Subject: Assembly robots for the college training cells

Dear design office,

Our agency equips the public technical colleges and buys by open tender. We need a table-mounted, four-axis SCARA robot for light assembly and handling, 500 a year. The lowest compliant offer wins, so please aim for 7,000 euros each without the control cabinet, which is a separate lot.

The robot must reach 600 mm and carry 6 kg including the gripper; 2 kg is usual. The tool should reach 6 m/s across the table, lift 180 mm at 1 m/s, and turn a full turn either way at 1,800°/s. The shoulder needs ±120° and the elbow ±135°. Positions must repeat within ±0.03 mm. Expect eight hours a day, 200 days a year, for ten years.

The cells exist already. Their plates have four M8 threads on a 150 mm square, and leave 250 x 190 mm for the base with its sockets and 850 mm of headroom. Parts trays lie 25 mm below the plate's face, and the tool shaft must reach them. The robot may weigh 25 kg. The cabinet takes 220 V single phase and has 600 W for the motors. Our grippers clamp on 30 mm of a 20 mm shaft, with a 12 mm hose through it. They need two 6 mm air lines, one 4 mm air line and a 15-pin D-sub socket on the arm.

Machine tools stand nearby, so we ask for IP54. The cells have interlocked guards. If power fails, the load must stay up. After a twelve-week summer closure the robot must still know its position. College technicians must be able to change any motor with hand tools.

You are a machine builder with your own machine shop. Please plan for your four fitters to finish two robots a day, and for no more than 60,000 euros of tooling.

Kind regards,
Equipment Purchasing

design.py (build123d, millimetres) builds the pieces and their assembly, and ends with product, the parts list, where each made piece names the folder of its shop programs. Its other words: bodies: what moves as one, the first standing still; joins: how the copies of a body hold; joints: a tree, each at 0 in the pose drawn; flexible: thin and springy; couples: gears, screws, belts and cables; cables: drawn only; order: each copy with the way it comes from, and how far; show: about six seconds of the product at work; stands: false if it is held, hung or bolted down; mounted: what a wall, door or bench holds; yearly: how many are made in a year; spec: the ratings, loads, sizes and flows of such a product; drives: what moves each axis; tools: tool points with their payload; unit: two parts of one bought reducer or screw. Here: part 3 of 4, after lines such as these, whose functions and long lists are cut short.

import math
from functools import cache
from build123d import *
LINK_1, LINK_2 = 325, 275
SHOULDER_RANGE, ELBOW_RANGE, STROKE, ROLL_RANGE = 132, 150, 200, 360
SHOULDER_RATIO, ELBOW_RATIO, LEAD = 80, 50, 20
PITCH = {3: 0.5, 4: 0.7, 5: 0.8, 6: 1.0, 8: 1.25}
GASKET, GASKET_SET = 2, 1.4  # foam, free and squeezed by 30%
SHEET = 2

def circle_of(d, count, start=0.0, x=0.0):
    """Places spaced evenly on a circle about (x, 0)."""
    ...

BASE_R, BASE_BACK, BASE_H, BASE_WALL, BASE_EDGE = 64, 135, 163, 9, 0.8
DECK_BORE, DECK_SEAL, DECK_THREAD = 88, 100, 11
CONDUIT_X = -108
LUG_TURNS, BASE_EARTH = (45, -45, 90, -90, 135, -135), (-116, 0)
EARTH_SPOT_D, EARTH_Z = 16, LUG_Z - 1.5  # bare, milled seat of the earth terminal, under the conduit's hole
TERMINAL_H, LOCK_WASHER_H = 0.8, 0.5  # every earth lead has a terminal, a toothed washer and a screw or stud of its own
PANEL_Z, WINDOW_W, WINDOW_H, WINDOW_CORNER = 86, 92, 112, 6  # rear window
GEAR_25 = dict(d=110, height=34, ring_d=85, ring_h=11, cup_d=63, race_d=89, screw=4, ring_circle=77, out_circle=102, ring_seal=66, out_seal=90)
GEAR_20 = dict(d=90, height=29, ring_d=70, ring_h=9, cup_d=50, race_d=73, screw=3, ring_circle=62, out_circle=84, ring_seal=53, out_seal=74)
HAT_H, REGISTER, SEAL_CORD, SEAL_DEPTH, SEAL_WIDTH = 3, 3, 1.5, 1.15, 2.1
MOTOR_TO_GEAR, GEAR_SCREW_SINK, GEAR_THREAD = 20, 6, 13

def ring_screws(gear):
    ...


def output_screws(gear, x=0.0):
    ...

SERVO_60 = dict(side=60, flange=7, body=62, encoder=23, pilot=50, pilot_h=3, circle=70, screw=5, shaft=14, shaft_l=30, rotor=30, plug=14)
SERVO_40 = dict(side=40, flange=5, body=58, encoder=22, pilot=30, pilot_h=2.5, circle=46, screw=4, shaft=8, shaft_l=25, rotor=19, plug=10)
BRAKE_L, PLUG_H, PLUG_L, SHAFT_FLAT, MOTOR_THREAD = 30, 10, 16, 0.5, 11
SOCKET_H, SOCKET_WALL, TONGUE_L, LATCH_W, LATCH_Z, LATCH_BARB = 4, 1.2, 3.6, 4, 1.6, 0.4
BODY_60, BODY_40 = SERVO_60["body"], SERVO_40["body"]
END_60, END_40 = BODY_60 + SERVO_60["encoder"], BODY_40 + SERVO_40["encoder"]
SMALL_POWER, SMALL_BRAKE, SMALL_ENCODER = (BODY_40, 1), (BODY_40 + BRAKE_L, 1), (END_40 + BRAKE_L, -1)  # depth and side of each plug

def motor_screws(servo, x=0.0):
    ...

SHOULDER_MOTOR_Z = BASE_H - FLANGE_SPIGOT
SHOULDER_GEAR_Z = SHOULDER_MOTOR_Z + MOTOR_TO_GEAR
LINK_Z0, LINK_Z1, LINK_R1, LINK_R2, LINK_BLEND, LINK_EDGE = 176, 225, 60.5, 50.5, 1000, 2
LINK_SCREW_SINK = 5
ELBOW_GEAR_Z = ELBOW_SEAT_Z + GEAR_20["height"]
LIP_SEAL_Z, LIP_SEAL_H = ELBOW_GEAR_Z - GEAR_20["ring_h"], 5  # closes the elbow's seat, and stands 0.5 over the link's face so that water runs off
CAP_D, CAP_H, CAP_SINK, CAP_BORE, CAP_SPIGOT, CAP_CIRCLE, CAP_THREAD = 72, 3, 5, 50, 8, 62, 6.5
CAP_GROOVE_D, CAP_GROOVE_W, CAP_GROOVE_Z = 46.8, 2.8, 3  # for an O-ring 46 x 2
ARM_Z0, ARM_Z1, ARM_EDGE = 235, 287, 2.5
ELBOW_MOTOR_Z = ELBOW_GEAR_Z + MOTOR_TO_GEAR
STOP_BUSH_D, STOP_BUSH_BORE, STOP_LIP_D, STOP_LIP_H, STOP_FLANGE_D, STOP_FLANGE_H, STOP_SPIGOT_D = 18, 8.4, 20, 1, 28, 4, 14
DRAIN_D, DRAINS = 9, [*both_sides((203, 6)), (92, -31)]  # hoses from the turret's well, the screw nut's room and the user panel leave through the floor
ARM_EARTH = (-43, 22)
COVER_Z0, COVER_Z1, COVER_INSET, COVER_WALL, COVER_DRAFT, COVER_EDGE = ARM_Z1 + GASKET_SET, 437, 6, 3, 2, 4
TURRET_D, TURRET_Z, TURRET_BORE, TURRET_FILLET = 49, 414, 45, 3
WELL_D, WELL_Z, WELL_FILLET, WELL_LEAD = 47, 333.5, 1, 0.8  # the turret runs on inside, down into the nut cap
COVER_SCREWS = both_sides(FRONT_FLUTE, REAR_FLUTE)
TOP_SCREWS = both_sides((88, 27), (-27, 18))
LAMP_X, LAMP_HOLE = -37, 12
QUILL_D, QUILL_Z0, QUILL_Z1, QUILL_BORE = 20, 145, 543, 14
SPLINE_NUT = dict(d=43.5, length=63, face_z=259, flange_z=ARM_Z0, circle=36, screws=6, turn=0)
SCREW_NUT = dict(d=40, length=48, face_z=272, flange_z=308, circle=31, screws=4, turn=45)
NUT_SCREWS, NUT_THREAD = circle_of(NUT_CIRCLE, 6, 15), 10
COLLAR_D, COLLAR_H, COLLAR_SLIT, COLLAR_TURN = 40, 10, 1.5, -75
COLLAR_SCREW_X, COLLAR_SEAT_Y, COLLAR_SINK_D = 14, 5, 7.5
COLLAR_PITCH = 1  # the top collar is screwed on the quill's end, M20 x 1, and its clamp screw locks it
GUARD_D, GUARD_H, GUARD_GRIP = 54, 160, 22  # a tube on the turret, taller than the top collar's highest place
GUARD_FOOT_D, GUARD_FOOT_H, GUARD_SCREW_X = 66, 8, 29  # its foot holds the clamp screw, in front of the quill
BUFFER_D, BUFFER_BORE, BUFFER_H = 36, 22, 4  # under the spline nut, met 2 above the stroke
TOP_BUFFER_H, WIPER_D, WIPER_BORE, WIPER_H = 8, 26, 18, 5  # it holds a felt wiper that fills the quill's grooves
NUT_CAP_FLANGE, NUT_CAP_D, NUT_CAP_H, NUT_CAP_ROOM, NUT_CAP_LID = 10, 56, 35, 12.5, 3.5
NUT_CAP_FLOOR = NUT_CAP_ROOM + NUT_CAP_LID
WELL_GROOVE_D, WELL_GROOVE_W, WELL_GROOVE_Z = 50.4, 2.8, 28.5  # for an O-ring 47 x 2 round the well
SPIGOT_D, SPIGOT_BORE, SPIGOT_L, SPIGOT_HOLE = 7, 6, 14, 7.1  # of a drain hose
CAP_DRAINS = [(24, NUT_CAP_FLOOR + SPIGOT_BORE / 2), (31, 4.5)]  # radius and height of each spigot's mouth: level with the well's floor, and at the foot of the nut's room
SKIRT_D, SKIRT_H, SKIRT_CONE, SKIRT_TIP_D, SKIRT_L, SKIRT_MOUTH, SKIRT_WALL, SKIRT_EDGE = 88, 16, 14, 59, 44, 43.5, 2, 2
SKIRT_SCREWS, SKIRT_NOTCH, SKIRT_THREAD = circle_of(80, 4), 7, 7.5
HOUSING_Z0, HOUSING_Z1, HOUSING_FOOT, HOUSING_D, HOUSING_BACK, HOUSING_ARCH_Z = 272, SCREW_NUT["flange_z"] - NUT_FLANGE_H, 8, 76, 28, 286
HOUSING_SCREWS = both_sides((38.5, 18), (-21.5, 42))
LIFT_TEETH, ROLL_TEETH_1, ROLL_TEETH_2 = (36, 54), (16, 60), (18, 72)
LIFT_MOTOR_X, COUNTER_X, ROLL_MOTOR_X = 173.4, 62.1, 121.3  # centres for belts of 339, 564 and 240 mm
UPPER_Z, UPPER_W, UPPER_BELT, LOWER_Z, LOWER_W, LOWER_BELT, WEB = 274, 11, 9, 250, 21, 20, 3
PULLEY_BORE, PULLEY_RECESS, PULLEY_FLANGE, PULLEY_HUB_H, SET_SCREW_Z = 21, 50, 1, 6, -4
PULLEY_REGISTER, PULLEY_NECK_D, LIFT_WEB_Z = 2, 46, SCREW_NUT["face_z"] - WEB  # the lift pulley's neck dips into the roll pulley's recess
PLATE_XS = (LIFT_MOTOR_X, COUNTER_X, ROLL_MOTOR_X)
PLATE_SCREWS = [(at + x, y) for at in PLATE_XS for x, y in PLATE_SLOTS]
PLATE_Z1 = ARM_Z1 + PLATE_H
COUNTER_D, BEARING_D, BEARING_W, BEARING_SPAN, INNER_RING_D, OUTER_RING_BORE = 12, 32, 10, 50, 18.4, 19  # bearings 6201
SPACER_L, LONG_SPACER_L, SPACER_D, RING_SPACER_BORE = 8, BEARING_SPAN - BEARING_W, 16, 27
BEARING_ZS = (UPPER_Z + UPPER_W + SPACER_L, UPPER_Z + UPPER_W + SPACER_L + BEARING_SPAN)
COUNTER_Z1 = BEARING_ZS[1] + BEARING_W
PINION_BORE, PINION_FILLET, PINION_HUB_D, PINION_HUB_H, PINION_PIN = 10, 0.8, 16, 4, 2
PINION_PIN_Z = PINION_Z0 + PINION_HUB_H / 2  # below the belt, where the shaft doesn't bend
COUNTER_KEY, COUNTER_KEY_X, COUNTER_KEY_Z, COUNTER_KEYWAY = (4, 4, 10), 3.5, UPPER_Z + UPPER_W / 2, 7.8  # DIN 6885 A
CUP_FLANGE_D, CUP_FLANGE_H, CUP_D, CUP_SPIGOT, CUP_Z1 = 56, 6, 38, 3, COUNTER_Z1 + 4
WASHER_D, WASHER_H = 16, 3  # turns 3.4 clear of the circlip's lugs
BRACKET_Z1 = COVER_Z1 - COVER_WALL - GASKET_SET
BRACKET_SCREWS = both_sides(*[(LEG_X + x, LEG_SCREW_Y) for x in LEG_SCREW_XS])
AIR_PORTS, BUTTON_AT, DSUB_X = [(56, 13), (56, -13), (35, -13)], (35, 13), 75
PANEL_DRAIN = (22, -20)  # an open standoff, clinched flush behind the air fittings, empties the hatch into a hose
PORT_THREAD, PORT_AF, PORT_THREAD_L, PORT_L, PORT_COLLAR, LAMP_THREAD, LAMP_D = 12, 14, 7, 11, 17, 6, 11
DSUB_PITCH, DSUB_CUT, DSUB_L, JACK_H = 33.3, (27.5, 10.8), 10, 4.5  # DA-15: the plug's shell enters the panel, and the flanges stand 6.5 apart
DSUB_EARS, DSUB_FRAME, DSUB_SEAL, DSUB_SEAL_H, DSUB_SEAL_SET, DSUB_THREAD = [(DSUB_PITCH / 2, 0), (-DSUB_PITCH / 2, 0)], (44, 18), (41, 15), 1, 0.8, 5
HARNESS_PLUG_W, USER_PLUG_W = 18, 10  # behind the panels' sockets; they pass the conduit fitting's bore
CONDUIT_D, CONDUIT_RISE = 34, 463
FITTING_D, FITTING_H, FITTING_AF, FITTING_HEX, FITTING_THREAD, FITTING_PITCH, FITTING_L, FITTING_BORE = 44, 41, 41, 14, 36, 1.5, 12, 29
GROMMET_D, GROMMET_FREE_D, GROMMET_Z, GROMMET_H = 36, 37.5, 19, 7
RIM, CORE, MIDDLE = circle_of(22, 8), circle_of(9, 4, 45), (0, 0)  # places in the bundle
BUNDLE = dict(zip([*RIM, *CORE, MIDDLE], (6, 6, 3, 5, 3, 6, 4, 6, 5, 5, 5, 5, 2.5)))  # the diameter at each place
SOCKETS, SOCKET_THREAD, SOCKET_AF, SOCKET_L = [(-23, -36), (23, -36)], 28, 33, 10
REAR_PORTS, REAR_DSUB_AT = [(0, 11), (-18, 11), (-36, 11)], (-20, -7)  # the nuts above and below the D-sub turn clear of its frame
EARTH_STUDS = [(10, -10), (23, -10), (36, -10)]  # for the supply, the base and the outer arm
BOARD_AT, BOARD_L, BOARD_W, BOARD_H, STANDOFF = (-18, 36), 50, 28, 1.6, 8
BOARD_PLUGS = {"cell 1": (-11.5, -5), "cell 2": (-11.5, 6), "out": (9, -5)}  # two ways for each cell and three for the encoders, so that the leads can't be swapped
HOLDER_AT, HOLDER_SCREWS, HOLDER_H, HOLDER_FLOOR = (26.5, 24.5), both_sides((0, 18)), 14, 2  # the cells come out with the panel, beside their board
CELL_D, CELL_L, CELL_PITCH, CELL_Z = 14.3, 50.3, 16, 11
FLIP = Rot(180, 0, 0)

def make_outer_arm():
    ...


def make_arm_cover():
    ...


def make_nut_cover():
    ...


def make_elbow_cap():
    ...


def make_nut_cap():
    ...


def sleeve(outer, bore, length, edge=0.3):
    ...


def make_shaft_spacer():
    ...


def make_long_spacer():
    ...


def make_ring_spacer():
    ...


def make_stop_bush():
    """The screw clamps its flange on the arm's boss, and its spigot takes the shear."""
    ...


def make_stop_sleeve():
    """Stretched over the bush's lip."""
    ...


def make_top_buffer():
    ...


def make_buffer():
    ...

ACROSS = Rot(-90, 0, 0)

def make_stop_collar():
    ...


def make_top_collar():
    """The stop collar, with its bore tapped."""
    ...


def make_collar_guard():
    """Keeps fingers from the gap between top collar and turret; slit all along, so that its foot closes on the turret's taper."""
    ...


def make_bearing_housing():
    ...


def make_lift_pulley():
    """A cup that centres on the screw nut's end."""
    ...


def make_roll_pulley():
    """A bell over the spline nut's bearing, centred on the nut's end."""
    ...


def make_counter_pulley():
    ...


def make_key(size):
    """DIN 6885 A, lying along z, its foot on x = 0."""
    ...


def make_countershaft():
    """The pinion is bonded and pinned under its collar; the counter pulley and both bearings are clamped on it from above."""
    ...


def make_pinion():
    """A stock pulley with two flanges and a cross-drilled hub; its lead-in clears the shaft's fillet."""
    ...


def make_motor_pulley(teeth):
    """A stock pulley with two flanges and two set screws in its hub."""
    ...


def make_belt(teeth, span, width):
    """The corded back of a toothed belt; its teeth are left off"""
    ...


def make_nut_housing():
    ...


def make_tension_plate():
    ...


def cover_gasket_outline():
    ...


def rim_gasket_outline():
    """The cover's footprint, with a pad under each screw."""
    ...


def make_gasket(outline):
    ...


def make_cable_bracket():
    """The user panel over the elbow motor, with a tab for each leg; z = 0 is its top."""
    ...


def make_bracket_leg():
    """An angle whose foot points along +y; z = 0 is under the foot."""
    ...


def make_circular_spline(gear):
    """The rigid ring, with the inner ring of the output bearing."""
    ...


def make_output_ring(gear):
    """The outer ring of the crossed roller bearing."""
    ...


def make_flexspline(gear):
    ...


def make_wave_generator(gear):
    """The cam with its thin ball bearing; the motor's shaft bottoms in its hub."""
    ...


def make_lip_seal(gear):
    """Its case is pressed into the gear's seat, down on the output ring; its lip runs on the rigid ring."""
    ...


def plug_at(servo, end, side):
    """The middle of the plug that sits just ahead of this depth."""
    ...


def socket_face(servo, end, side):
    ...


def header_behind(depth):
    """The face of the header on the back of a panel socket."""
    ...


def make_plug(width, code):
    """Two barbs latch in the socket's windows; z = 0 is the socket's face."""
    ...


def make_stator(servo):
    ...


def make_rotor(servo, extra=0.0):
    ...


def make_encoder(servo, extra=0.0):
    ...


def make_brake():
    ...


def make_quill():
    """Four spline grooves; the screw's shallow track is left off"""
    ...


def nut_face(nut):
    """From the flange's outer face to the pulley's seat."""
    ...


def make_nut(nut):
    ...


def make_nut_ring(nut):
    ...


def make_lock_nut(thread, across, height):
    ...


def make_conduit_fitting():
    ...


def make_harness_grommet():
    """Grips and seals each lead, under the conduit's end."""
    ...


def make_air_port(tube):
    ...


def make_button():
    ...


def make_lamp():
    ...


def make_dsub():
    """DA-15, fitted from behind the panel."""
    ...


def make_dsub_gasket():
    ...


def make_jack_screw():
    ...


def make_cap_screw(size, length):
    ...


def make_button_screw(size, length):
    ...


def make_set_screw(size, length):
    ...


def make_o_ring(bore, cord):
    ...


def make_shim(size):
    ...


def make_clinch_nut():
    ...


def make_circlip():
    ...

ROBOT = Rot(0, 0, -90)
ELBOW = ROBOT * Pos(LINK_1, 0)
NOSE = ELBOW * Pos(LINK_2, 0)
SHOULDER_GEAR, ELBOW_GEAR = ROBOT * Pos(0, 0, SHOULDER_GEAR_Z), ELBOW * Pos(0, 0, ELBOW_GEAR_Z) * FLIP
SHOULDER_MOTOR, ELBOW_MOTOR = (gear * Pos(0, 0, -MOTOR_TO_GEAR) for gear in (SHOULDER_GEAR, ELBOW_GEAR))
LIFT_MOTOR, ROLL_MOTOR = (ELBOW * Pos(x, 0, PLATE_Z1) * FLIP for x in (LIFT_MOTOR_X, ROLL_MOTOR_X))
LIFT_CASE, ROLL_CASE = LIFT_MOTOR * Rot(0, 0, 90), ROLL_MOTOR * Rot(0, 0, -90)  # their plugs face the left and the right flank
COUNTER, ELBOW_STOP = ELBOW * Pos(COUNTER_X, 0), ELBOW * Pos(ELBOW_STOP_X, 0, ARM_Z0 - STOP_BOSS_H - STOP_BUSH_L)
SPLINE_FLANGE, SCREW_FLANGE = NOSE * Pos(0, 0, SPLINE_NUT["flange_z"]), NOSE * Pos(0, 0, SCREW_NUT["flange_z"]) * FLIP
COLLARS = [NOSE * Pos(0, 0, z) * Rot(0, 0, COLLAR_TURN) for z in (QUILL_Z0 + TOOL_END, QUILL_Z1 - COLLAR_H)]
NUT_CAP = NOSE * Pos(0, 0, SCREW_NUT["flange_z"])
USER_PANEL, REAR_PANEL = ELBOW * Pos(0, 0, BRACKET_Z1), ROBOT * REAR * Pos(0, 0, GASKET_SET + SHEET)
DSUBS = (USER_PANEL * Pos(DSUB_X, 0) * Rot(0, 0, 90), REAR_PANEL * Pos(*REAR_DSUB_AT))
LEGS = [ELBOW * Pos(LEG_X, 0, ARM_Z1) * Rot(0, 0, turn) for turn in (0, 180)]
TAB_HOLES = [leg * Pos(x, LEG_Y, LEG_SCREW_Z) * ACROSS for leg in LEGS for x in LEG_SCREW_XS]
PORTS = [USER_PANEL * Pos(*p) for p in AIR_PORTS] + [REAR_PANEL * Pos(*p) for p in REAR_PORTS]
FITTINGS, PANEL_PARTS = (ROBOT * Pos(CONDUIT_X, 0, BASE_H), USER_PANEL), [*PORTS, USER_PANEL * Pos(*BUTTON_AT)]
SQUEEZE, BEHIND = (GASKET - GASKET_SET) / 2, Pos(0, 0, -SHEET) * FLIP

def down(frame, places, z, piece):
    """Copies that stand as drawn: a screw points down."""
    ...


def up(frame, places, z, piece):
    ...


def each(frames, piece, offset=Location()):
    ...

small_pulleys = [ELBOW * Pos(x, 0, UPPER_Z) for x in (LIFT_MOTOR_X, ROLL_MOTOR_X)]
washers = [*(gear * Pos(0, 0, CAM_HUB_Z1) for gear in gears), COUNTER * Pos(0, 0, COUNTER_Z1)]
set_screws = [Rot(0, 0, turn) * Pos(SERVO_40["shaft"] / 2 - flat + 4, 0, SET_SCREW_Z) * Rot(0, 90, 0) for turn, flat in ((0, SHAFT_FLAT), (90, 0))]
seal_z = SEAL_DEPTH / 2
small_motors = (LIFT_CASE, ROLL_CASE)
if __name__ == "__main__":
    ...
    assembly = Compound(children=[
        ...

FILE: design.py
        ELBOW_GEAR * make_circular_spline(GEAR_20),  # Elbow circular spline-1
        ELBOW_GEAR * make_output_ring(GEAR_20),  # Elbow output bearing-1
        ELBOW_GEAR * make_flexspline(GEAR_20),  # Elbow flexspline-1
        ELBOW_GEAR * make_wave_generator(GEAR_20),  # Elbow wave generator-1
        ELBOW_GEAR * Pos(0, 0, seal_z) * make_o_ring(GEAR_20["ring_seal"], SEAL_CORD),  # Elbow inner O-ring-1
        ELBOW_GEAR * Pos(0, 0, GEAR_20["height"] - seal_z) * make_o_ring(GEAR_20["out_seal"], SEAL_CORD),  # Elbow outer O-ring-1
        ELBOW * Pos(0, 0, LIP_SEAL_Z) * make_lip_seal(GEAR_20),  # Elbow seal-1
        *up(ELBOW_MOTOR, ring_screws(GEAR_20), GEAR_SCREW_SINK, make_cap_screw(3, 25)),  # Elbow gear screw
        *up(ELBOW, output_screws(GEAR_20), LINK_Z0 + LINK_SCREW_SINK, make_cap_screw(3, 30)),  # Elbow link screw
        ELBOW * Pos(0, 0, LINK_Z0 + CAP_SINK - CAP_H) * make_elbow_cap(),  # Elbow cap-1
        ELBOW * Pos(0, 0, LINK_Z0 + CAP_SINK + CAP_GROOVE_Z + CAP_GROOVE_W / 2) * make_o_ring(46, 2),  # Cap O-ring-1
        *up(ELBOW, circle_of(CAP_CIRCLE, 4, 45), LINK_Z0 + CAP_SINK - CAP_H, make_button_screw(3, 8)),  # Cap screw
        ELBOW * make_outer_arm(),  # Outer arm-1
        ELBOW_STOP * make_stop_bush(),  # Stop bush-1
        ELBOW_STOP * Pos(0, 0, STOP_LIP_H) * make_stop_sleeve(),  # Stop sleeve-1
        ELBOW_STOP * FLIP * make_cap_screw(8, 40),  # Elbow stop screw-1
        NOSE * Pos(0, 0, QUILL_Z0) * make_quill(),  # Quill-1
        COLLARS[0] * make_stop_collar(),  # Stop collar-1
        COLLARS[1] * make_top_collar(),  # Top collar-1
        *each(COLLARS, make_cap_screw(4, 16), Pos(COLLAR_SCREW_X, COLLAR_SEAT_Y, COLLAR_H / 2) * ACROSS),  # Collar screw
        NOSE * Pos(0, 0, TURRET_Z - GUARD_GRIP) * make_collar_guard(),  # Collar guard-1
        NOSE * Pos(GUARD_SCREW_X, COLLAR_SEAT_Y, TURRET_Z - GUARD_GRIP + GUARD_FOOT_H / 2) * ACROSS * make_cap_screw(3, 12),  # Guard screw-1
        NOSE * Pos(0, 0, SPLINE_NUT["face_z"] - SPLINE_NUT["length"] - BUFFER_H) * make_buffer(),  # Buffer-1
        NUT_CAP * Pos(0, 0, NUT_CAP_FLOOR) * make_top_buffer(),  # Top buffer-1
        NUT_CAP * Pos(0, 0, NUT_CAP_FLOOR) * sleeve(WIPER_D, WIPER_BORE, WIPER_H, 0),  # Quill wiper-1
        SPLINE_FLANGE * make_nut(SPLINE_NUT),  # Spline nut-1
        SPLINE_FLANGE * make_nut_ring(SPLINE_NUT),  # Spline nut bearing-1
        SCREW_FLANGE * make_nut(SCREW_NUT),  # Screw nut-1
        SCREW_FLANGE * Rot(0, 0, 30) * make_nut_ring(SCREW_NUT),  # Screw nut bearing-1
        *up(NOSE, NUT_SCREWS, SPLINE_NUT["flange_z"], make_cap_screw(4, 12)),  # Nut flange screw
        NUT_CAP * make_nut_cap(),  # Nut cap-1
        *down(NUT_CAP, NUT_SCREWS, NUT_CAP_FLANGE, make_cap_screw(4, 25)),  # Nut cap screw
        NUT_CAP * Pos(0, 0, WELL_GROOVE_Z + WELL_GROOVE_W / 2) * make_o_ring(WELL_D, 2),  # Well O-ring-1
        *each([NUT_CAP * Pos(-r, 0, z) * Rot(0, -90, 0) for r, z in CAP_DRAINS], sleeve(SPIGOT_D, SPIGOT_BORE, SPIGOT_L, 0)),  # Drain spigot
        NOSE * Pos(0, 0, LOWER_Z) * make_roll_pulley(),  # Roll pulley-1
        *down(NOSE, circle_of(SPLINE_NUT["circle"], SPLINE_NUT["screws"]), SPLINE_NUT["face_z"] + WEB, make_button_screw(5, 10)),  # Roll pulley screw
        NOSE * Pos(0, 0, UPPER_Z) * make_lift_pulley(),  # Lift pulley-1
        *up(NOSE, circle_of(SCREW_NUT["circle"], SCREW_NUT["screws"], SCREW_NUT["turn"]), LIFT_WEB_Z, make_button_screw(5, 10)),  # Lift pulley screw
        NOSE * Pos(0, 0, HOUSING_Z0) * make_nut_housing(),  # Nut housing-1
        *down(NOSE, HOUSING_SCREWS, HOUSING_Z0 + HOUSING_FOOT, make_cap_screw(4, 16)),  # Housing screw
        NOSE * Pos(0, 0, ARM_Z0) * make_nut_cover(),  # Nut cover-1
        *up(NOSE, SKIRT_SCREWS, ARM_Z0 - SKIRT_WALL, make_cap_screw(3, 8)),  # Nut cover screw
        *down(ELBOW, [(x, 0) for x in PLATE_XS], ARM_Z1, make_tension_plate()),  # Tension plate
        *down(ELBOW, PLATE_SCREWS, PLATE_Z1, sleeve(9, 4.3, 0.8, 0)),  # Plate washer
        *down(ELBOW, PLATE_SCREWS, PLATE_Z1 + 0.8, make_cap_screw(4, 12)),  # Plate screw
        LIFT_CASE * make_stator(SERVO_40),  # Lift motor-1
        LIFT_MOTOR * make_rotor(SERVO_40, BRAKE_L),  # Lift motor rotor-1
        LIFT_CASE * make_brake(),  # Lift brake-1
        LIFT_CASE * make_encoder(SERVO_40, BRAKE_L),  # Lift encoder-1
        ROLL_CASE * make_stator(SERVO_40),  # Roll motor-1
        ROLL_MOTOR * make_rotor(SERVO_40, BRAKE_L),  # Roll motor rotor-1
        ROLL_CASE * make_brake(),  # Roll brake-1
        ROLL_CASE * make_encoder(SERVO_40, BRAKE_L),  # Roll encoder-1
        *each(small_motors, make_plug(SERVO_40["plug"], "drive"), socket_face(SERVO_40, *SMALL_POWER)),  # Small motor plug
        *each(small_motors, make_plug(SERVO_40["plug"], "brake"), socket_face(SERVO_40, *SMALL_BRAKE)),  # Brake plug
        *each(small_motors, make_plug(SERVO_40["plug"], "signal"), socket_face(SERVO_40, *SMALL_ENCODER)),  # Small encoder plug
        *[s for motor in small_motors for s in up(motor, motor_screws(SERVO_40), -SERVO_40["flange"], make_cap_screw(4, 10))],  # Small motor screw
        small_pulleys[0] * make_motor_pulley(LIFT_TEETH[0]),  # Lift motor pulley-1
        small_pulleys[1] * make_motor_pulley(ROLL_TEETH_1[0]),  # Roll motor pulley-1

        *each([pulley * at for pulley in small_pulleys for at in set_screws], make_set_screw(3, 4)),  # Set screw
        COUNTER * Pos(0, 0, PLATE_Z1) * make_bearing_housing(),  # Bearing housing-1
        *down(COUNTER, motor_screws(SERVO_40), PLATE_Z1 + CUP_FLANGE_H, make_cap_screw(4, 10)),  # Bearing housing screw
        *each([COUNTER * Pos(0, 0, z) for z in BEARING_ZS], sleeve(INNER_RING_D, COUNTER_D, BEARING_W, 0)),  # Bearing inner ring
        *each([COUNTER * Pos(0, 0, z) for z in BEARING_ZS], sleeve(BEARING_D, OUTER_RING_BORE, BEARING_W)),  # Bearing outer ring
        COUNTER * Pos(0, 0, BEARING_ZS[0] + BEARING_W) * make_ring_spacer(),  # Ring spacer-1
        COUNTER * Pos(0, 0, BEARING_ZS[0] + BEARING_W) * make_long_spacer(),  # Long spacer-1
        COUNTER * Pos(0, 0, BEARING_ZS[0] - SPACER_L) * make_shaft_spacer(),  # Shaft spacer-1
        COUNTER * Pos(0, 0, COUNTER_Z1) * make_circlip(),  # Circlip-1
        COUNTER * make_countershaft(),  # Countershaft-1
        COUNTER * Pos(COUNTER_KEY_X, 0, COUNTER_KEY_Z) * make_key(COUNTER_KEY),  # Countershaft key-1
        COUNTER * Pos(0, 0, UPPER_Z) * make_counter_pulley(),  # Counter pulley-1
        washers[2] * Pos(0, 0, WASHER_H) * make_button_screw(5, 12),  # Countershaft screw-1
        COUNTER * Pos(0, 0, LOWER_Z) * make_pinion(),  # Pinion-1
        COUNTER * Pos(-PINION_HUB_D / 2, 0, PINION_PIN_Z) * Rot(0, 90, 0) * sleeve(PINION_PIN + 0.04, PINION_PIN - 0.8, PINION_HUB_D, 0.2),  # Pinion pin-1
        ELBOW * Pos(LIFT_MOTOR_X, 0, UPPER_Z + 1) * make_belt(LIFT_TEETH, LINK_2 - LIFT_MOTOR_X, UPPER_BELT),  # Lift belt-1
        ELBOW * Pos(ROLL_MOTOR_X, 0, UPPER_Z + 1) * Rot(0, 0, 180) * make_belt(ROLL_TEETH_1, ROLL_MOTOR_X - COUNTER_X, UPPER_BELT),  # First roll belt-1
        COUNTER * Pos(0, 0, LOWER_Z + 0.5) * make_belt(ROLL_TEETH_2, LINK_2 - COUNTER_X, LOWER_BELT),  # Second roll belt-1
        USER_PANEL * make_cable_bracket(),  # Cable bracket-1
        *each(LEGS, make_bracket_leg()),  # Bracket leg
        *each(TAB_HOLES, make_button_screw(3, 6), Pos(0, 0, SHEET)),  # Leg screw
        *down(ELBOW, BRACKET_SCREWS, ARM_Z1 + SHEET, make_cap_screw(4, 10)),  # Bracket screw
        *each([USER_PANEL * Pos(*p) for p in TOP_SCREWS] + TAB_HOLES, make_clinch_nut(), BEHIND),  # Clinch nut
        USER_PANEL * Pos(*PANEL_DRAIN) * FLIP * sleeve(SPIGOT_HOLE, 5, SPIGOT_L, 0),  # Panel spigot-1
        *each(FITTINGS, make_conduit_fitting()),  # Conduit fitting
        *each(FITTINGS, make_o_ring(FITTING_THREAD, SEAL_CORD), Pos(0, 0, seal_z)),  # Fitting O-ring
        *each([FITTINGS[0] * Pos(0, 0, GROMMET_Z + GROMMET_H) * Rot(0, 180, 0), FITTINGS[1] * Pos(0, 0, GROMMET_Z)], make_harness_grommet()),  # Harness grommet
        USER_PANEL * BEHIND * make_lock_nut(FITTING_THREAD, 44, 6),  # Fitting nut-1
        *each(PORTS[:2] + PORTS[3:5], make_air_port(6)),  # Air port
        *each([PORTS[2], PORTS[5]], make_air_port(4)),  # Small air port
        USER_PANEL * Pos(*BUTTON_AT) * make_button(),  # Brake button-1
        *each(PANEL_PARTS, make_o_ring(PORT_THREAD, SEAL_CORD), Pos(0, 0, seal_z)),  # Port O-ring
        *each(PANEL_PARTS, make_lock_nut(PORT_THREAD, PORT_AF, 3), BEHIND),  # Port nut
        USER_PANEL * Pos(LAMP_X, 0) * make_lamp(),  # Lamp-1
        USER_PANEL * Pos(LAMP_X, 0, seal_z) * make_o_ring(LAMP_THREAD, SEAL_CORD),  # Lamp O-ring-1
        USER_PANEL * Pos(LAMP_X, 0) * BEHIND * make_lock_nut(LAMP_THREAD, 10, 3),  # Lamp nut-1
        *each(DSUBS, make_dsub()),  # User socket
        *each(DSUBS, make_plug(USER_PLUG_W, "user"), header_behind(DSUB_L)),  # User plug
        *each(DSUBS, make_dsub_gasket(), Pos(0, 0, -SHEET - (DSUB_SEAL_SET + DSUB_SEAL_H) / 2)),  # Socket gasket
        *each([dsub * Pos(*ear) for dsub in DSUBS for ear in DSUB_EARS], make_jack_screw()),  # Jack screw
        USER_PANEL * Pos(0, 0, -SQUEEZE) * make_gasket(cover_gasket_outline()),  # Cover gasket-1
        *down(USER_PANEL, TOP_SCREWS, 0, make_shim(3)),  # Top shim
        ELBOW * Pos(0, 0, ARM_Z1 - SQUEEZE) * make_gasket(rim_gasket_outline()),  # Rim gasket-1
        ELBOW * make_arm_cover(),  # Arm cover-1
        *down(ELBOW, COVER_SCREWS, COVER_Z0 + COVER_WALL, make_cap_screw(4, 12)),  # Cover screw
        *down(ELBOW, TOP_SCREWS, COVER_Z1, make_button_screw(3, 8)),  # Top screw
    ])


# ---- The product


def copies(name, first, last=None):
    """Copies 1 to first, or first to last."""
    return [f"{name}-{k}" for k in (range(first, last + 1) if last else range(1, first + 1))]


def point(frame, x=0.0, y=0.0, z=0.0):
    return [round(v, 3) for v in (frame * Pos(x, y, z)).position]


def heading(frame, x, y, z):
    return [round(v, 4) for v in ((frame * Pos(x, y, z)).position - frame.position).normalized()]


def made(name, material, finish):
    return {name: {"folder": name.lower().replace(" ", "_"), "material": material, "finish": finish}}


def thread(male, d, start, end, pitch=None):
    return {"male": male, "d": d, "pitch": pitch or PITCH[d], "from": list(start), "to": list(end)}


def inside(d, places, z0, z1, pitch=None):
    return [thread(False, d, (x, y, z0), (x, y, z1), pitch) for x, y in places]


def outside(d, length, pitch):
    return [thread(True, d, (0, 0, 0), (0, 0, -length), pitch)]


def unit(name, finish, material, grams, threads=()):
    return {"bought": name, "finish": finish, "material": material, "grams": grams, **({"threads": threads} if threads else {})}


def lock_nut(name, d, height, pitch, grams, finish="nickel", material="brass"):
    return unit(name, finish, material, grams, inside(d, [(0, 0)], 0, height, pitch))


def gear_pieces(joint, gear, name, grams):
    top = gear["height"] - HAT_H
    return {
        f"{joint} circular spline": unit(name, "steel", "steel", grams[0], inside(gear["screw"], ring_screws(gear), 0, GEAR_THREAD)),
        f"{joint} output bearing": unit(name, "blackened steel", "steel", grams[1], inside(gear["screw"], output_screws(gear), top, top - GEAR_THREAD)),
        f"{joint} flexspline": unit(name, "steel", "steel", grams[2]),
        f"{joint} wave generator": unit(name, "steel", "steel", grams[3]),
        f"{joint} inner O-ring": o_ring(gear["ring_seal"]),
        f"{joint} outer O-ring": o_ring(gear["out_seal"]),
    }


def nut_threads(nut):
    return inside(5, circle_of(nut["circle"], nut["screws"], nut["turn"]), nut_face(nut), nut_face(nut) - 8)


def belt(length, width, grams):
    return unit(f"toothed belt {length}-3GT-{width}, glass cords", "black rubber", "rubber CR", grams)


def coded_plug(kind, code, contacts, rating, grams):
    colour = dict(drive="orange", brake="black", signal="green", user="grey")[code]
    return unit(f"latching {kind} plug with the {code} coding, {contacts} contacts, {rating}", f"{colour} plastic", "PA6", grams)


def gear_copies(joint):
    return [f"{joint} {part}-1" for part in ("circular spline", "output bearing", "flexspline", "wave generator")]


def hinge(name, on, moves, frame, z, limit=None):
    return {"name": name, "type": "hinge", "on": on, "moves": moves, "at": point(frame, z=z), "axis": [0, 0, 1], **({"range": [-limit, limit]} if limit else {})}


def put(names, way=None, travel=60):
    names = [names] if isinstance(names, str) else names
    return {"put": names, **({"from": way, "travel": travel} if way else {})}


def group(name, *steps):
    return {"group": name, "steps": list(steps)}


ABOVE, BELOW, FRONT, BACK, LEFT, RIGHT = [0, 0, 1], [0, 0, -1], [0, -1, 0], [0, 1, 0], [1, 0, 0], [-1, 0, 0]  # as the robot sees them
# The foundry heat-treats the castings to T6 before they are milled; that step is left off
PAINT, CASTING, BAR, TURNING = "#e4e5ec paint", "aluminium A356", "aluminium 6061-T6", "free-cutting steel 11SMnPb30"
# The arm motors' shafts stand in the gears' grease
ARM_SERVO = "AC servo motor 200 W 220 V 1.6 A, 0.64 N m, 3000/5000 rpm, 60 mm flange, shaft oil seal, 17-bit absolute encoder"
QUILL_SERVO = "AC servo motor 100 W 220 V 1.1 A, 0.32 N m, 3000/5000 rpm, 40 mm flange, 24 V holding brake of 0.32 N m, 17-bit absolute encoder"
SPLINE_SET = "ball screw spline 20 x 20, hollow, with sealed rotary nuts and wipers"
SCREWS = {
    "ISO4762 M3x8": ["Nut cover screw"], "ISO4762 M3x12": ["Guard screw"], "ISO4762 M3x25": ["Elbow gear screw"], "ISO4762 M3x30": ["Elbow link screw"],
    "ISO4762 M4x10": ["Small motor screw", "Bearing housing screw", "Earth screw", "Bracket screw"],
    "ISO4762 M4x12": ["Nut flange screw", "Plate screw", "Cover screw"], "ISO4762 M4x16": ["Collar screw", "Housing screw"],
    "ISO4762 M4x20": ["Shoulder link screw"], "ISO4762 M4x25": ["Shoulder gear screw", "Nut cap screw"],
    "ISO4762 M5x16": ["Arm motor screw", "Cam screw"], "ISO4762 M5x12": ["Deck screw"], "ISO4762 M8x40": ["Elbow stop screw"], "ISO4762 M8x12": ["Shoulder stop"],
    "ISO7380 M3x4": ["Holder screw"], "ISO7380 M3x6": ["Board screw", "Leg screw"], "ISO7380 M3x8": ["Cap screw", "Top screw"],
    "ISO7380 M4x10": ["Panel screw"], "ISO7380 M4x12": ["Bottom screw"], "ISO7380 M5x10": ["Roll pulley screw", "Lift pulley screw"], "ISO7380 M5x12": ["Countershaft screw"],
    "ISO4026 M3x4": ["Set screw"], "ISO7089 M4": ["Plate washer"], "ISO4032 M4": ["Earth nut"],
    "CLINCH M3": ["Clinch nut"], "STANDOFF M3x8": ["Standoff"], "STANDOFF M3x4": ["Holder standoff"], "STANDOFF M5x14": ["Panel spigot"], "STUD M4x12": ["Earth stud"],
    "BEARING 6201": ["Bearing inner ring", "Bearing outer ring"],
}
BRIGHT_SCREWS = {"Shoulder stop": "stainless steel", "Cover screw": "stainless steel", "Top screw": "stainless steel", "Elbow stop screw": "zinc steel", "Earth screw": "zinc steel",
                 "Panel spigot": "stainless steel", "Guard screw": "stainless steel"}


def pulley_thread():
    hub = SERVO_40["shaft"]
    return [thread(False, 3, (x * hub, y * hub, SET_SCREW_Z), (x * hub / 2, y * hub / 2, SET_SCREW_Z)) for x, y in ((1, 0), (0, 1))]


def o_ring(bore, cord=SEAL_CORD):
    return {"bought": f"ORING {bore}x{cord}", "material": "rubber NBR"}


def arm_motor_steps(k, shaft_way):
    return [put([f"Arm motor-{k}", f"Arm motor rotor-{k}", f"Arm motor encoder-{k}"]), put(f"Motor key-{k}", FRONT, 20), put(f"Motor O-ring-{k}", shaft_way, 40)]


def small_motor_steps(axis, plate, k):
    return [put(f"Tension plate-{plate}"), put([f"{axis} {part}-1" for part in ("motor", "motor rotor", "brake", "encoder")], ABOVE),
            put(copies("Small motor screw", 4 * k - 3, 4 * k), ABOVE, 130),
            put(f"{axis} motor pulley-1", BELOW), put(f"Set screw-{2 * k - 1}", FRONT, 40), put(f"Set screw-{2 * k}", LEFT, 40)]


def plate_steps(name, plate, ahead):
    """The unit's flanged pulley drops into the wide part of its belt, so far ahead of its place, and the plate slides back."""
    return [{"put": [f"@{name}"], "path": [[ahead * v for v in FRONT], [0, 0, 150]]},
            put(copies("Plate washer", 4 * plate - 3, 4 * plate), ABOVE, 150), put(copies("Plate screw", 4 * plate - 3, 4 * plate), ABOVE, 150)]


def on_base(place, way):
    return ["base", point(ROBOT, *place), heading(ROBOT, *way)]


def on_arm(place, way):
    return ["outer arm", point(ELBOW, *place), heading(ELBOW, *way)]


UP, DOWN, AHEAD, ASTERN = (0, 0, 1), (0, 0, -1), (1, 0, 0), (-1, 0, 0)
PANEL_X, ARCH_R, UNDER_PANEL = -BASE_BACK - GASKET_SET - SHEET, (LINK_1 - CONDUIT_X) / 2, BRACKET_Z1 - PORT_L
SERVICE_REACH, LOOP_R, LOOP_X, LOOP_Z = 120, 22, -80, 26  # every lead has a loop on which the rear panel comes out so far


def arch(x, y, depth):
    """From so deep in the base's fitting to as deep in the arm's; x and y are the place in the bundle at the arm."""
    return [on_base((CONDUIT_X - x, y, BASE_H + FITTING_H - depth), UP), on_base((CONDUIT_X - x, y, CONDUIT_RISE), UP),
            ["inner link", point(ROBOT, CONDUIT_X + ARCH_R, y, CONDUIT_RISE + ARCH_R + x), heading(ROBOT, *AHEAD)],
            on_arm((x, y, BRACKET_Z1 + FITTING_H), DOWN), on_arm((x, y, BRACKET_Z1 + FITTING_H - depth), DOWN)]


def behind_panel(place, depth, across=0, high=0):
    return (PANEL_X + depth, across - place[0], PANEL_Z + place[1] + high)


def cable(d, finish, through):
    return {"d": d, "finish": finish, "through": through}


def service_loop(start, lane):
    """From the back of the rear panel; a lead that starts high hangs down in a U, a low one runs along the floor."""
    x, _, z = start
    if z < LOOP_Z + 2 * LOOP_R:
        return [on_base(start, AHEAD), on_base((LOOP_X, lane, LOOP_Z), AHEAD), on_base((LOOP_X + LOOP_R, lane, LOOP_Z + LOOP_R), UP)]
    return [on_base(start, AHEAD), on_base((x + LOOP_R, lane, z - LOOP_R), DOWN), on_base((x + 2 * LOOP_R, lane, z - 2 * LOOP_R), AHEAD), on_base((x + 3 * LOOP_R, lane, z - LOOP_R), UP)]


def harness(finish, start, lane, slot, *arm_points):
    """From the rear panel through its loop, which lies so far across the base, up the conduit, to its place in the outer arm."""
    return cable(BUNDLE[slot], finish, [*service_loop(start, lane), *arch(*slot, FITTING_H + FITTING_L), *arm_points])


def under_panel(slot, place, end=UNDER_PANEL):
    """A loop from the conduit's mouth up into a part of the user panel."""
    across = Vector(*place) - Vector(*slot)
    low = Vector(*slot) + across / 2
    return [on_arm((low.X, low.Y, end - 1 - across.length / 2), tuple(across)), on_arm((*place, end), UP)]


def elbow_plug(end, side):
    at = plug_at(SERVO_60, end, side)
    return on_arm((at.X, -at.Y, ELBOW_MOTOR_Z - at.Z + PLUG_L / 2), DOWN)


def small_plug(flank, end, side):
    """Along the left (1) or right (-1) flank, past the countershaft, into the side of a plug on the lift or the roll motor."""
    at = plug_at(SERVO_40, end, side)
    x, y, z = LIFT_MOTOR_X if flank > 0 else ROLL_MOTOR_X, flank * (SOCKET_H / 2 - at.X), PLATE_Z1 - at.Z
    return [on_arm((COUNTER_X + CUP_D / 2, y, z), AHEAD), on_arm((x - flank * at.Y - SERVO_40["plug"] / 2, y, z), AHEAD)]


def shoulder_lead(d, finish, start, end, side):
    """Along the floor, up beside the shoulder motor and round into its plug."""
    at = plug_at(SERVO_60, end, side)
    x, y, z, lane = at.X - PLUG_H / 2, at.Y, SHOULDER_MOTOR_Z + at.Z, side * 46
    r = (z - LOOP_Z) / 2
    return cable(d, finish, [on_base(start, AHEAD), on_base((x, lane, LOOP_Z), AHEAD), on_base((x + r, lane, LOOP_Z + r), UP), on_base((x, lane, z), ASTERN),
                             on_base((x - abs(lane - y) / 2, (lane + y) / 2, z), (0, -side, 0)), on_base((x, y, z), AHEAD)])


def on_stud(k):
    """The tag of the terminal on an earth stud."""
    return behind_panel(EARTH_STUDS[k], SHEET + TERMINAL_H, 0, -4)


def cell_lead(side, name):
    """A short bow from the holder's end to the cell's plug on the board."""
    start, end = Vector(behind_panel(HOLDER_AT, SHEET + HOLDER_H, side * CELL_PITCH / 2, CELL_L / 2 + 1)), Vector(board_plug(name))
    bow = (start + end) / 2 + Vector((end - start).length / 2, 0, 0)
    return cable(2, "red plastic", [on_base(tuple(start), AHEAD), on_base(tuple(bow), tuple(end - start)), on_base(tuple(end), ASTERN)])


def drain(hole, *points):
    """A hose that falls all the way from its spigot, and is tight in the arm's floor."""
    return cable(DRAIN_D, "clear", [*points, on_arm((*hole, UPPER_Z), DOWN), on_arm((*hole, ARM_Z0), DOWN)])


def cap_drain(hole, x, z):
    """A quarter turn down from a spigot of the nut cap."""
    return drain(hole, on_arm((x, 0, z), ASTERN), on_arm((*hole, z - (x - hole[0])), DOWN))


def power(across, high):
    return behind_panel(SOCKETS[0], SOCKET_L + PLUG_H, across, high)


def signal(across, high):
    return behind_panel(SOCKETS[1], SOCKET_L + PLUG_H, across, high)


def board_plug(name):
    return behind_panel(BOARD_AT, STANDOFF + BOARD_H, *BOARD_PLUGS[name])


POWER, DATA, AIR, EARTH = "orange plastic", "green plastic", "blue plastic", "yellow plastic"
BASE_TAG, ARM_TAG = (BASE_EARTH[0] + 4, BASE_EARTH[1], EARTH_Z + TERMINAL_H), (ARM_EARTH[0], ARM_EARTH[1] + 4, ARM_Z1 + TERMINAL_H)
CABLES = [
    cable(CONDUIT_D, "#3c3c3c plastic", arch(0, 0, FITTING_H - GROMMET_Z - GROMMET_H)),  # the conduit itself
    shoulder_lead(6, POWER, power(5, -6), BODY_60, 1),
    shoulder_lead(5, DATA, signal(-5, -6), END_60, -1),
    harness(POWER, power(-5, -6), 14, RIM[5], on_arm((-35, -8, 345), DOWN), elbow_plug(BODY_60, 1)),
    harness(DATA, signal(5, -6), -14, RIM[3], elbow_plug(END_60, -1)),
    harness(POWER, power(-5, 0), 21, CORE[2], on_arm((32, -16, 356), (2, -1, -2)), *small_plug(-1, *SMALL_POWER)),
    harness(DATA, signal(0, 0), -27, CORE[3], on_arm((34, -10, 376), (3, -1, 0)), *small_plug(-1, *SMALL_ENCODER)),
    harness(POWER, power(2, 0), 27, CORE[1], on_arm((32, 20, 356), (2, 1, -2)), *small_plug(1, *SMALL_POWER)),
    harness(DATA, signal(5, 0), -21, CORE[0], on_arm((34, 14, 376), (3, 1, 0)), *small_plug(1, *SMALL_ENCODER)),
    harness("black plastic", power(4, 7), 32, RIM[2], *under_panel(RIM[2], (BUTTON_AT[0] - 2, BUTTON_AT[1]))),
    cable(3, "black plastic", [on_arm((BUTTON_AT[0] + 2, BUTTON_AT[1] + 2, UNDER_PANEL), DOWN), *small_plug(1, *SMALL_BRAKE)]),
    cable(3, "black plastic", [on_arm((BUTTON_AT[0] + 2, BUTTON_AT[1] - 2, UNDER_PANEL), DOWN), on_arm((48, 6, 372), (1, -2, -1)), *small_plug(-1, *SMALL_BRAKE)]),
    harness("black plastic", signal(-4, 7), -32, RIM[4], *under_panel(RIM[4], (LAMP_X, 0))),
    harness("grey plastic", behind_panel(REAR_DSUB_AT, DSUB_L + PLUG_H), 24, RIM[0], *under_panel(RIM[0], (DSUB_X, 0), BRACKET_Z1 - DSUB_L - PLUG_H)),
    *[harness(AIR, behind_panel(rear, PORT_L), -rear[0], slot, *under_panel(slot, port))
      for rear, slot, port in zip(REAR_PORTS, (RIM[1], RIM[7], RIM[6]), AIR_PORTS)],
    cable(BUNDLE[MIDDLE], EARTH, [on_base(power(-5, 7), AHEAD), on_base((PANEL_X + 32, 4, PANEL_Z - 22), (0, -1, 0)), on_base(on_stud(0), ASTERN)]),
    cable(BUNDLE[MIDDLE], EARTH, [on_base(on_stud(1), AHEAD), on_base((LOOP_X + LOOP_R, -7, LOOP_Z + 2 * LOOP_R), AHEAD), on_base((LOOP_X + 2 * LOOP_R, -7, LOOP_Z + LOOP_R), DOWN),
                                  on_base((LOOP_X + LOOP_R, 0, LOOP_Z), ASTERN), on_base(BASE_TAG, (-4, 0, -1))]),
    harness(EARTH, on_stud(2), -37, MIDDLE, on_arm((ARM_EARTH[0] + 3, ARM_EARTH[1] + 2, 345), DOWN), on_arm(ARM_TAG, DOWN)),
    cell_lead(-1, "cell 1"), cell_lead(1, "cell 2"),
    cable(2, "red plastic", [on_base(board_plug("out"), AHEAD), on_base((PANEL_X + 38, 9, PANEL_Z), (0, -1, -2)), on_base(signal(4, 7), ASTERN)]),
    *[cap_drain(hole, LINK_2 - r - SPIGOT_L, SCREW_NUT["flange_z"] + z) for hole, (r, z) in zip(DRAINS, CAP_DRAINS)],
    drain(DRAINS[2], on_arm((*PANEL_DRAIN, BRACKET_Z1 - SPIGOT_L), DOWN), on_arm((58, -36, 358), (1, 0, -1))),
]

SMALL_PLUGS = [[f"{name}-{k}" for name in ("Small motor plug", "Brake plug", "Small encoder plug")] for k in (1, 2)]  # on the lift and the roll motor

product = {
    "name": "SCARA robot, 600 mm reach, 6 kg",
    "yearly": 500,
    "pieces": {
        **made("Base", CASTING, PAINT), **made("Inner link", CASTING, PAINT), **made("Outer arm", CASTING, PAINT),
        **made("Arm cover", "ABS", "#e4e5ec plastic"), **made("Nut cover", "ABS", "#f3f3ee plastic"),
        **made("Shoulder flange", BAR, "#55564f anodised aluminium"), **made("Elbow cap", BAR, "aluminium"),
        **made("Nut housing", BAR, "aluminium"), **made("Nut cap", BAR, "aluminium"), **made("Bearing housing", BAR, "aluminium"),
        **made("Lift pulley", BAR, "aluminium"), **made("Roll pulley", BAR, "aluminium"), **made("Counter pulley", BAR, "aluminium"),
        **made("Countershaft", "steel C45", "blackened steel"), **made("Stop collar", "steel C45", "#6b6b69 steel"),
        **made("Collar guard", BAR, "#55564f anodised aluminium"),
        "Top collar": {**made("Top collar", "steel C45", "#6b6b69 steel")["Top collar"], "threads": inside(QUILL_D, [(0, 0)], 0, COLLAR_H, COLLAR_PITCH)},
        **made("End washer", TURNING, "blackened steel"), **made("Shaft spacer", TURNING, "blackened steel"), **made("Ring spacer", TURNING, "blackened steel"),
        **made("Long spacer", TURNING, "blackened steel"), **made("Stop bush", "steel C45", "zinc steel"), **made("Stop sleeve", "TPU", "#d0d0cc plastic"),
        **made("Buffer", "rubber NBR", "black rubber"), **made("Top buffer", "TPU", "black plastic"),
        **made("Shoulder bumper", "rubber NBR", "black rubber"), **made("Rim gasket", "foam", "grey foam"),
        **made("Tension plate", "mild steel S235", "zinc steel"), **made("Cable bracket", "steel DC01", "zinc steel"), **made("Bracket leg", "steel DC01", "zinc steel"),
        **made("Rear panel", "steel DC01", "zinc steel"), **made("Bottom plate", "steel DC01", "zinc steel"),
        **made("Rear gasket", "foam", "black foam"), **made("Bottom gasket", "foam", "black foam"), **made("Cover gasket", "foam", "black foam"),
        **made("Battery board", "FR4", "green plastic"),
        **gear_pieces("Shoulder", GEAR_25, "strain wave reducer, hat type, size 25, 80:1, with crossed roller bearing", (590, 440, 110, 170)),
        **gear_pieces("Elbow", GEAR_20, "strain wave reducer, hat type, size 20, 50:1, with crossed roller bearing", (370, 260, 70, 110)),
        "Arm motor": unit(ARM_SERVO, "black paint", "aluminium", 660),
        "Arm motor rotor": unit(ARM_SERVO, "steel", "steel", 250, inside(5, [(0, 0)], SERVO_60["shaft_l"], SERVO_60["shaft_l"] - 12)),
        "Arm motor encoder": unit(ARM_SERVO, "dark grey plastic", "PBT-GF30", 90),
        **{f"{axis} {part}": unit(QUILL_SERVO, *make) for axis in ("Lift", "Roll") for part, make in {
            "motor": ("black paint", "aluminium", 330), "motor rotor": ("steel", "steel", 100),
            "brake": ("blackened steel", "steel", 210), "encoder": ("dark grey plastic", "PBT-GF30", 60)}.items()},
        "Harness plug": coded_plug("harness", "drive", 20, "250 V 6 A", 6), "Signal plug": coded_plug("harness", "signal", 26, "60 V 2 A", 6),
        "User plug": coded_plug("harness", "user", 15, "60 V 2 A", 3),
        "Arm motor plug": coded_plug("servo", "drive", 4, "250 V 6 A", 4), "Arm encoder plug": coded_plug("servo", "signal", 7, "30 V 1 A", 4),
        "Small motor plug": coded_plug("miniature servo", "drive", 4, "250 V 4 A", 3), "Small encoder plug": coded_plug("miniature servo", "signal", 7, "30 V 1 A", 3),
        "Brake plug": coded_plug("miniature servo", "brake", 2, "30 V 2 A", 3),
        "Quill": unit(SPLINE_SET, "#777775 steel", "steel", 480, [thread(True, QUILL_D, (0, 0, QUILL_Z1 - QUILL_Z0), (0, 0, QUILL_Z1 - QUILL_Z0 - COLLAR_H), COLLAR_PITCH)]),
        "Spline nut": unit(SPLINE_SET, "steel", "steel", 530, nut_threads(SPLINE_NUT)), "Spline nut bearing": unit(SPLINE_SET, "steel", "steel", 220),
        "Screw nut": unit(SPLINE_SET, "steel", "steel", 340, nut_threads(SCREW_NUT)), "Screw nut bearing": unit(SPLINE_SET, "steel", "steel", 260),
        "Lift motor pulley": unit("timing pulley 36-3GT-09, flanged, 8 mm bore", "aluminium", "aluminium", 32, pulley_thread()),
        "Roll motor pulley": unit("timing pulley 16-3GT-09, flanged, 8 mm bore", "aluminium", "aluminium", 7, pulley_thread()),
        "Pinion": unit("timing pulley 18-3GT-20, flanged, 10 mm bore, cross-drilled hub", "blackened steel", "steel", 24),
        "Pinion pin": unit("spring pin ISO 8752 2x16", "blackened steel", "spring steel", 0.3),
        "Lift belt": belt(339, UPPER_BELT, 8), "First roll belt": belt(240, UPPER_BELT, 5), "Second roll belt": belt(564, LOWER_BELT, 28),
        "Motor key": unit("parallel key DIN 6885 A 5x5x14", "steel", "steel", 2.5), "Countershaft key": unit("parallel key DIN 6885 A 4x4x10", "steel", "steel", 1.2),
        "Circlip": {**unit("internal circlip DIN 472 32x1.2", "blackened steel", "spring steel", 2.2), "flexible": True},
        "Deck O-ring": o_ring(DECK_SEAL), "Cap O-ring": o_ring(46, 2), "Motor O-ring": o_ring(SERVO_60["pilot"]), "Fitting O-ring": o_ring(FITTING_THREAD),
        "Socket O-ring": o_ring(SOCKET_THREAD), "Port O-ring": o_ring(PORT_THREAD), "Lamp O-ring": o_ring(LAMP_THREAD),
        "Well O-ring": o_ring(WELL_D, 2), "Elbow seal": unit("rotary shaft seal 70x90x5, rubber-covered, with its lip outward", "black rubber", "rubber NBR", 22),
        "Quill wiper": unit("oiled felt wiper ring 18x26x5", "grey felt", "felt", 0.6),
        "Drain spigot": unit("stainless tube 7x0.5, 14 long", "stainless steel", "stainless steel 304", 1.1),
        "Socket gasket": unit("flange gasket for D-sub DA-15, 1 mm", "black rubber", "silicone", 0.3),
        "Harness grommet": unit("slit multi-hole sealing grommet, 36 mm, 13 leads", "black rubber", "rubber NBR", 7),
        "Gasket shim": unit("shim ring DIN 988 4x8x1.4", "steel", "steel", 0.4), "Top shim": unit("shim ring DIN 988 3x6x1.4", "steel", "steel", 0.2),
        "Conduit fitting": unit("swivel conduit fitting M36x1.5 for 34 mm conduit, IP66", "#2c2c2c plastic", "PA6", 40, outside(FITTING_THREAD, FITTING_L, FITTING_PITCH)),
        "Fitting nut": lock_nut("lock nut M36x1.5", FITTING_THREAD, 6, FITTING_PITCH, 30),
        "Air port": unit("bulkhead push-in union for 6 mm tube, M12x1", "nickel", "brass", 17, outside(PORT_THREAD, PORT_THREAD_L, 1)),
        "Small air port": unit("bulkhead push-in union for 4 mm tube, M12x1", "nickel", "brass", 19, outside(PORT_THREAD, PORT_THREAD_L, 1)),
        "Port nut": lock_nut("panel nut M12x1", PORT_THREAD, 3, 1, 1.5),
        "Brake button": unit("sealed push button 24 V 2 A, M12x1", "#b4b8c8 plastic", "PA6", 8, outside(PORT_THREAD, PORT_THREAD_L, 1)),
        "Lamp": unit("LED panel lamp 24 V 20 mA with resistor, M6x0.75", "#efefe4 plastic", "PC", 2, outside(LAMP_THREAD, PORT_THREAD_L, 0.75)),
        "Lamp nut": {"bought": "ISO4035 M6x0.75"},
        "User socket": unit("potted D-sub socket DA-15 in a sealing frame, IP67 unmated, with a header behind, 3 A a contact", "nickel", "zinc", 16,
                            inside(3, DSUB_EARS, -SHEET - DSUB_SEAL_SET, -SHEET - DSUB_SEAL_SET - DSUB_THREAD)),
        "Jack screw": unit("D-sub jack screw M3x6", "nickel", "brass", 1, outside(3, 6, 0.5)),
        "Power socket": unit("circular panel socket, 20 contacts, 250 V 10 A, keyed, with a header behind, M28x1", "nickel", "zinc", 65, outside(SOCKET_THREAD, SOCKET_L, 1)),
        "Signal socket": unit("circular panel socket, 26 contacts, 60 V 3 A, keyed, with a header behind, M28x1", "nickel", "zinc", 65, outside(SOCKET_THREAD, SOCKET_L, 1)),
        "Socket nut": lock_nut("panel nut M28x1", SOCKET_THREAD, 4, 1, 11),
        "Earth terminal": unit("ring terminal M4", "tin", "copper", 0.25), "Toothed washer": unit("toothed lock washer DIN 6797 A M4", "zinc steel", "spring steel", 0.1),
        "Cell holder": unit("clip holder for 2 separate AA cells, each with its lead and plug", "black plastic", "PP", 11),
        "Cell": unit("primary lithium cell ER14505 3.6 V 2.6 Ah", "#6a3fa0 plastic", "steel", 18),
        **{name: {"bought": size, **({"finish": BRIGHT_SCREWS[name]} if name in BRIGHT_SCREWS else {})} for size, names in SCREWS.items() for name in names},
    },
    "bodies": {
        "base": ["Base-1"],
        "shoulder rotor": ["Arm motor rotor-1", "Motor key-1", "Shoulder wave generator-1", "End washer-1", "Cam screw-1"],
        "inner link": ["Inner link-1", "Shoulder bumper-1", "Shoulder output bearing-1", "Shoulder flexspline-1", "Shoulder outer O-ring-1", *copies("Shoulder link screw", 12),
                       "Elbow output bearing-1", "Elbow flexspline-1", "Elbow outer O-ring-1", *copies("Elbow link screw", 12), "Elbow seal-1", "Elbow cap-1", "Cap O-ring-1", *copies("Cap screw", 4)],
        "elbow rotor": ["Arm motor rotor-2", "Motor key-2", "Elbow wave generator-1", "End washer-2", "Cam screw-2"],
        "outer arm": ["Outer arm-1", "Elbow circular spline-1", "Elbow inner O-ring-1", *copies("Elbow gear screw", 16), "Arm motor-2", "Arm motor encoder-2",
                      *copies("Arm motor screw", 5, 8), "Motor O-ring-2", "Stop bush-1", "Stop sleeve-1", "Elbow stop screw-1", "Earth terminal-2", "Toothed washer-2", "Earth screw-2",
                      "Spline nut bearing-1", "Screw nut bearing-1", *copies("Nut flange screw", 6), "Nut cap-1", *copies("Nut cap screw", 6),
                      "Top buffer-1", "Quill wiper-1", "Well O-ring-1", *copies("Drain spigot", 2), "Panel spigot-1",
                      "Nut housing-1", *copies("Housing screw", 4), "Nut cover-1", *copies("Nut cover screw", 4),
                      *copies("Tension plate", 3), *copies("Plate washer", 12), *copies("Plate screw", 12), "Lift motor-1", "Lift brake-1", "Lift encoder-1",
                      "Roll motor-1", "Roll brake-1", "Roll encoder-1", "Arm motor plug-2", "Arm encoder plug-2", *SMALL_PLUGS[0], *SMALL_PLUGS[1], "User plug-1",
                      *copies("Small motor screw", 8), "Bearing housing-1", *copies("Bearing housing screw", 4),
                      *copies("Bearing outer ring", 2), "Ring spacer-1", "Circlip-1", "Lift belt-1", "First roll belt-1", "Second roll belt-1",
                      "Cable bracket-1", *copies("Bracket leg", 2), *copies("Leg screw", 4), *copies("Bracket screw", 4), *copies("Clinch nut", 8),
                      "Conduit fitting-2", "Fitting nut-1", *copies("Air port", 2), "Small air port-1",
                      "Brake button-1", *copies("Port nut", 3), "Port nut-7", "Lamp-1", "Lamp nut-1", "User socket-1", *copies("Jack screw", 2),
                      "Fitting O-ring-2", "Harness grommet-2", *copies("Port O-ring", 3), "Port O-ring-7", "Lamp O-ring-1", "Socket gasket-1",
                      *copies("Top shim", 4), "Cover gasket-1", "Rim gasket-1", *copies("Gasket shim", 13, 16), "Arm cover-1", *copies("Cover screw", 4), *copies("Top screw", 4),
                      "Collar guard-1", "Guard screw-1"],
        "spline nut": ["Spline nut-1", "Roll pulley-1", *copies("Roll pulley screw", 6), "Buffer-1"],
        "quill": ["Quill-1", "Stop collar-1", "Top collar-1", *copies("Collar screw", 2)],
        "screw nut": ["Screw nut-1", "Lift pulley-1", *copies("Lift pulley screw", 4)],
        "lift rotor": ["Lift motor rotor-1", "Lift motor pulley-1", *copies("Set screw", 2)],
        "countershaft": ["Countershaft-1", "Countershaft key-1", "Counter pulley-1", "Shaft spacer-1", "Long spacer-1", *copies("Bearing inner ring", 2),
                         "End washer-3", "Countershaft screw-1", "Pinion-1", "Pinion pin-1"],
        "roll rotor": ["Roll motor rotor-1", "Roll motor pulley-1", *copies("Set screw", 3, 4)],
    },

    "joins": [
        *[[name, "Cable bracket-1", "press"] for name in [*copies("Clinch nut", 8), "Panel spigot-1"]],
        *[[*pair, "press"] for pair in zip(copies("Harness grommet", 2), copies("Conduit fitting", 2))],
        *[[name, "Rear panel-1", "press"] for name in [*copies("Standoff", 4), *copies("Holder standoff", 2), *copies("Earth stud", 3)]],
        *[[name, "Quill-1", "clamp"] for name in ("Stop collar-1", "Top collar-1")],
        ["Collar guard-1", "Arm cover-1", "clamp"],
        *[[name, "Cell holder-1", "snap"] for name in copies("Cell", 2)],
        *[[*pair, "snap"] for pair in zip(copies("Arm motor plug", 2) + copies("Arm encoder plug", 2), copies("Arm motor", 2) + copies("Arm motor encoder", 2))],
        *[[*pair, "snap"] for pair in zip(sum(SMALL_PLUGS, []), [f"{axis} {part}-1" for axis in ("Lift", "Roll") for part in ("motor", "brake", "encoder")])],
        *[[*pair, "snap"] for pair in zip(("Harness plug-1", "Signal plug-1", *copies("User plug", 2)), ("Power socket-1", "Signal socket-1", *copies("User socket", 2)))],
        ["Buffer-1", "Spline nut-1", "glue"], ["Top buffer-1", "Nut cap-1", "glue"], ["Shoulder bumper-1", "Inner link-1", "glue"],
        *[[name, "Nut cap-1", "glue"] for name in copies("Drain spigot", 2)],
        ["Pinion-1", "Countershaft-1", "glue"], ["Pinion pin-1", "Countershaft-1", "press"], ["Elbow seal-1", "Inner link-1", "press"],
    ],
    # Each joint has its whole range; where shoulder and elbow both near the same end, the controller keeps the nose off the base and conduit.
    "joints": [
        hinge("shoulder", "base", "inner link", ROBOT, SHOULDER_GEAR_Z + 20, SHOULDER_RANGE),
        hinge("elbow", "inner link", "outer arm", ELBOW, ELBOW_GEAR_Z - 17, ELBOW_RANGE),
        hinge("roll", "outer arm", "spline nut", NOSE, ARM_Z0 + 10, ROLL_RANGE),
        {"name": "lift", "type": "slide", "on": "spline nut", "moves": "quill", "at": point(NOSE, z=ARM_Z0), "axis": [0, 0, 1], "range": [-STROKE, 0]},
        hinge("shoulder rotor", "base", "shoulder rotor", ROBOT, SHOULDER_MOTOR_Z),
        hinge("elbow rotor", "outer arm", "elbow rotor", ELBOW, ELBOW_MOTOR_Z),
        hinge("screw nut", "outer arm", "screw nut", NOSE, HOUSING_Z1),
        hinge("lift rotor", "outer arm", "lift rotor", LIFT_MOTOR, 0),
        hinge("countershaft", "outer arm", "countershaft", COUNTER, BEARING_ZS[1]),
        hinge("roll rotor", "outer arm", "roll rotor", ROLL_MOTOR, 0),
    ],
    "couples": [
        {"follows": "shoulder rotor", "drive": "shoulder", "ratio": -SHOULDER_RATIO, "between": ["Shoulder wave generator-1", "Shoulder flexspline-1"], "unit": True},
        {"follows": "elbow rotor", "drive": "elbow", "ratio": ELBOW_RATIO, "between": ["Elbow wave generator-1", "Elbow flexspline-1"], "unit": True},
        {"follows": "screw nut", "drive": "lift", "ratio": -360 / LEAD, "between": ["Screw nut-1", "Quill-1"], "unit": True},
        {"follows": "lift rotor", "drive": "screw nut", "between": ["Lift motor pulley-1", "Lift pulley-1"], "belt": "Lift belt-1"},
        {"follows": "countershaft", "drive": "roll", "between": ["Pinion-1", "Roll pulley-1"], "belt": "Second roll belt-1"},
        {"follows": "roll rotor", "drive": "countershaft", "between": ["Roll motor pulley-1", "Counter pulley-1"], "belt": "First roll belt-1"},
    ],
    # Motor torque x ratio x efficiency (75% in the strain wave gears, 89% in belts and screw); the elbow's peak is its gear's limit.
    # The quill keeps its height only while both nuts are held, so both have a brake: a full payload asks 0.14 and 0.014 N m of their 0.32.
    "drives": [
        {"joint": "shoulder", "by": ["Arm motor-1", "Arm motor rotor-1"], "rated": 38, "peak": 114, "speed": 375, "brake": False},
        {"joint": "elbow", "by": ["Arm motor-2", "Arm motor rotor-2"], "rated": 24, "peak": 56, "speed": 600, "brake": False},
        {"joint": "lift", "by": ["Lift motor-1", "Lift motor rotor-1"], "rated": 134, "peak": 400, "speed": 1111, "brake": True, "with": "roll"},
        {"joint": "roll", "by": ["Roll motor-1", "Roll motor rotor-1"], "rated": 4.23, "peak": 12, "speed": 2000, "brake": True},
    ],
    "tools": [{"on": "Quill-1", "at": point(NOSE, z=QUILL_Z0), "payload_kg": 6}],
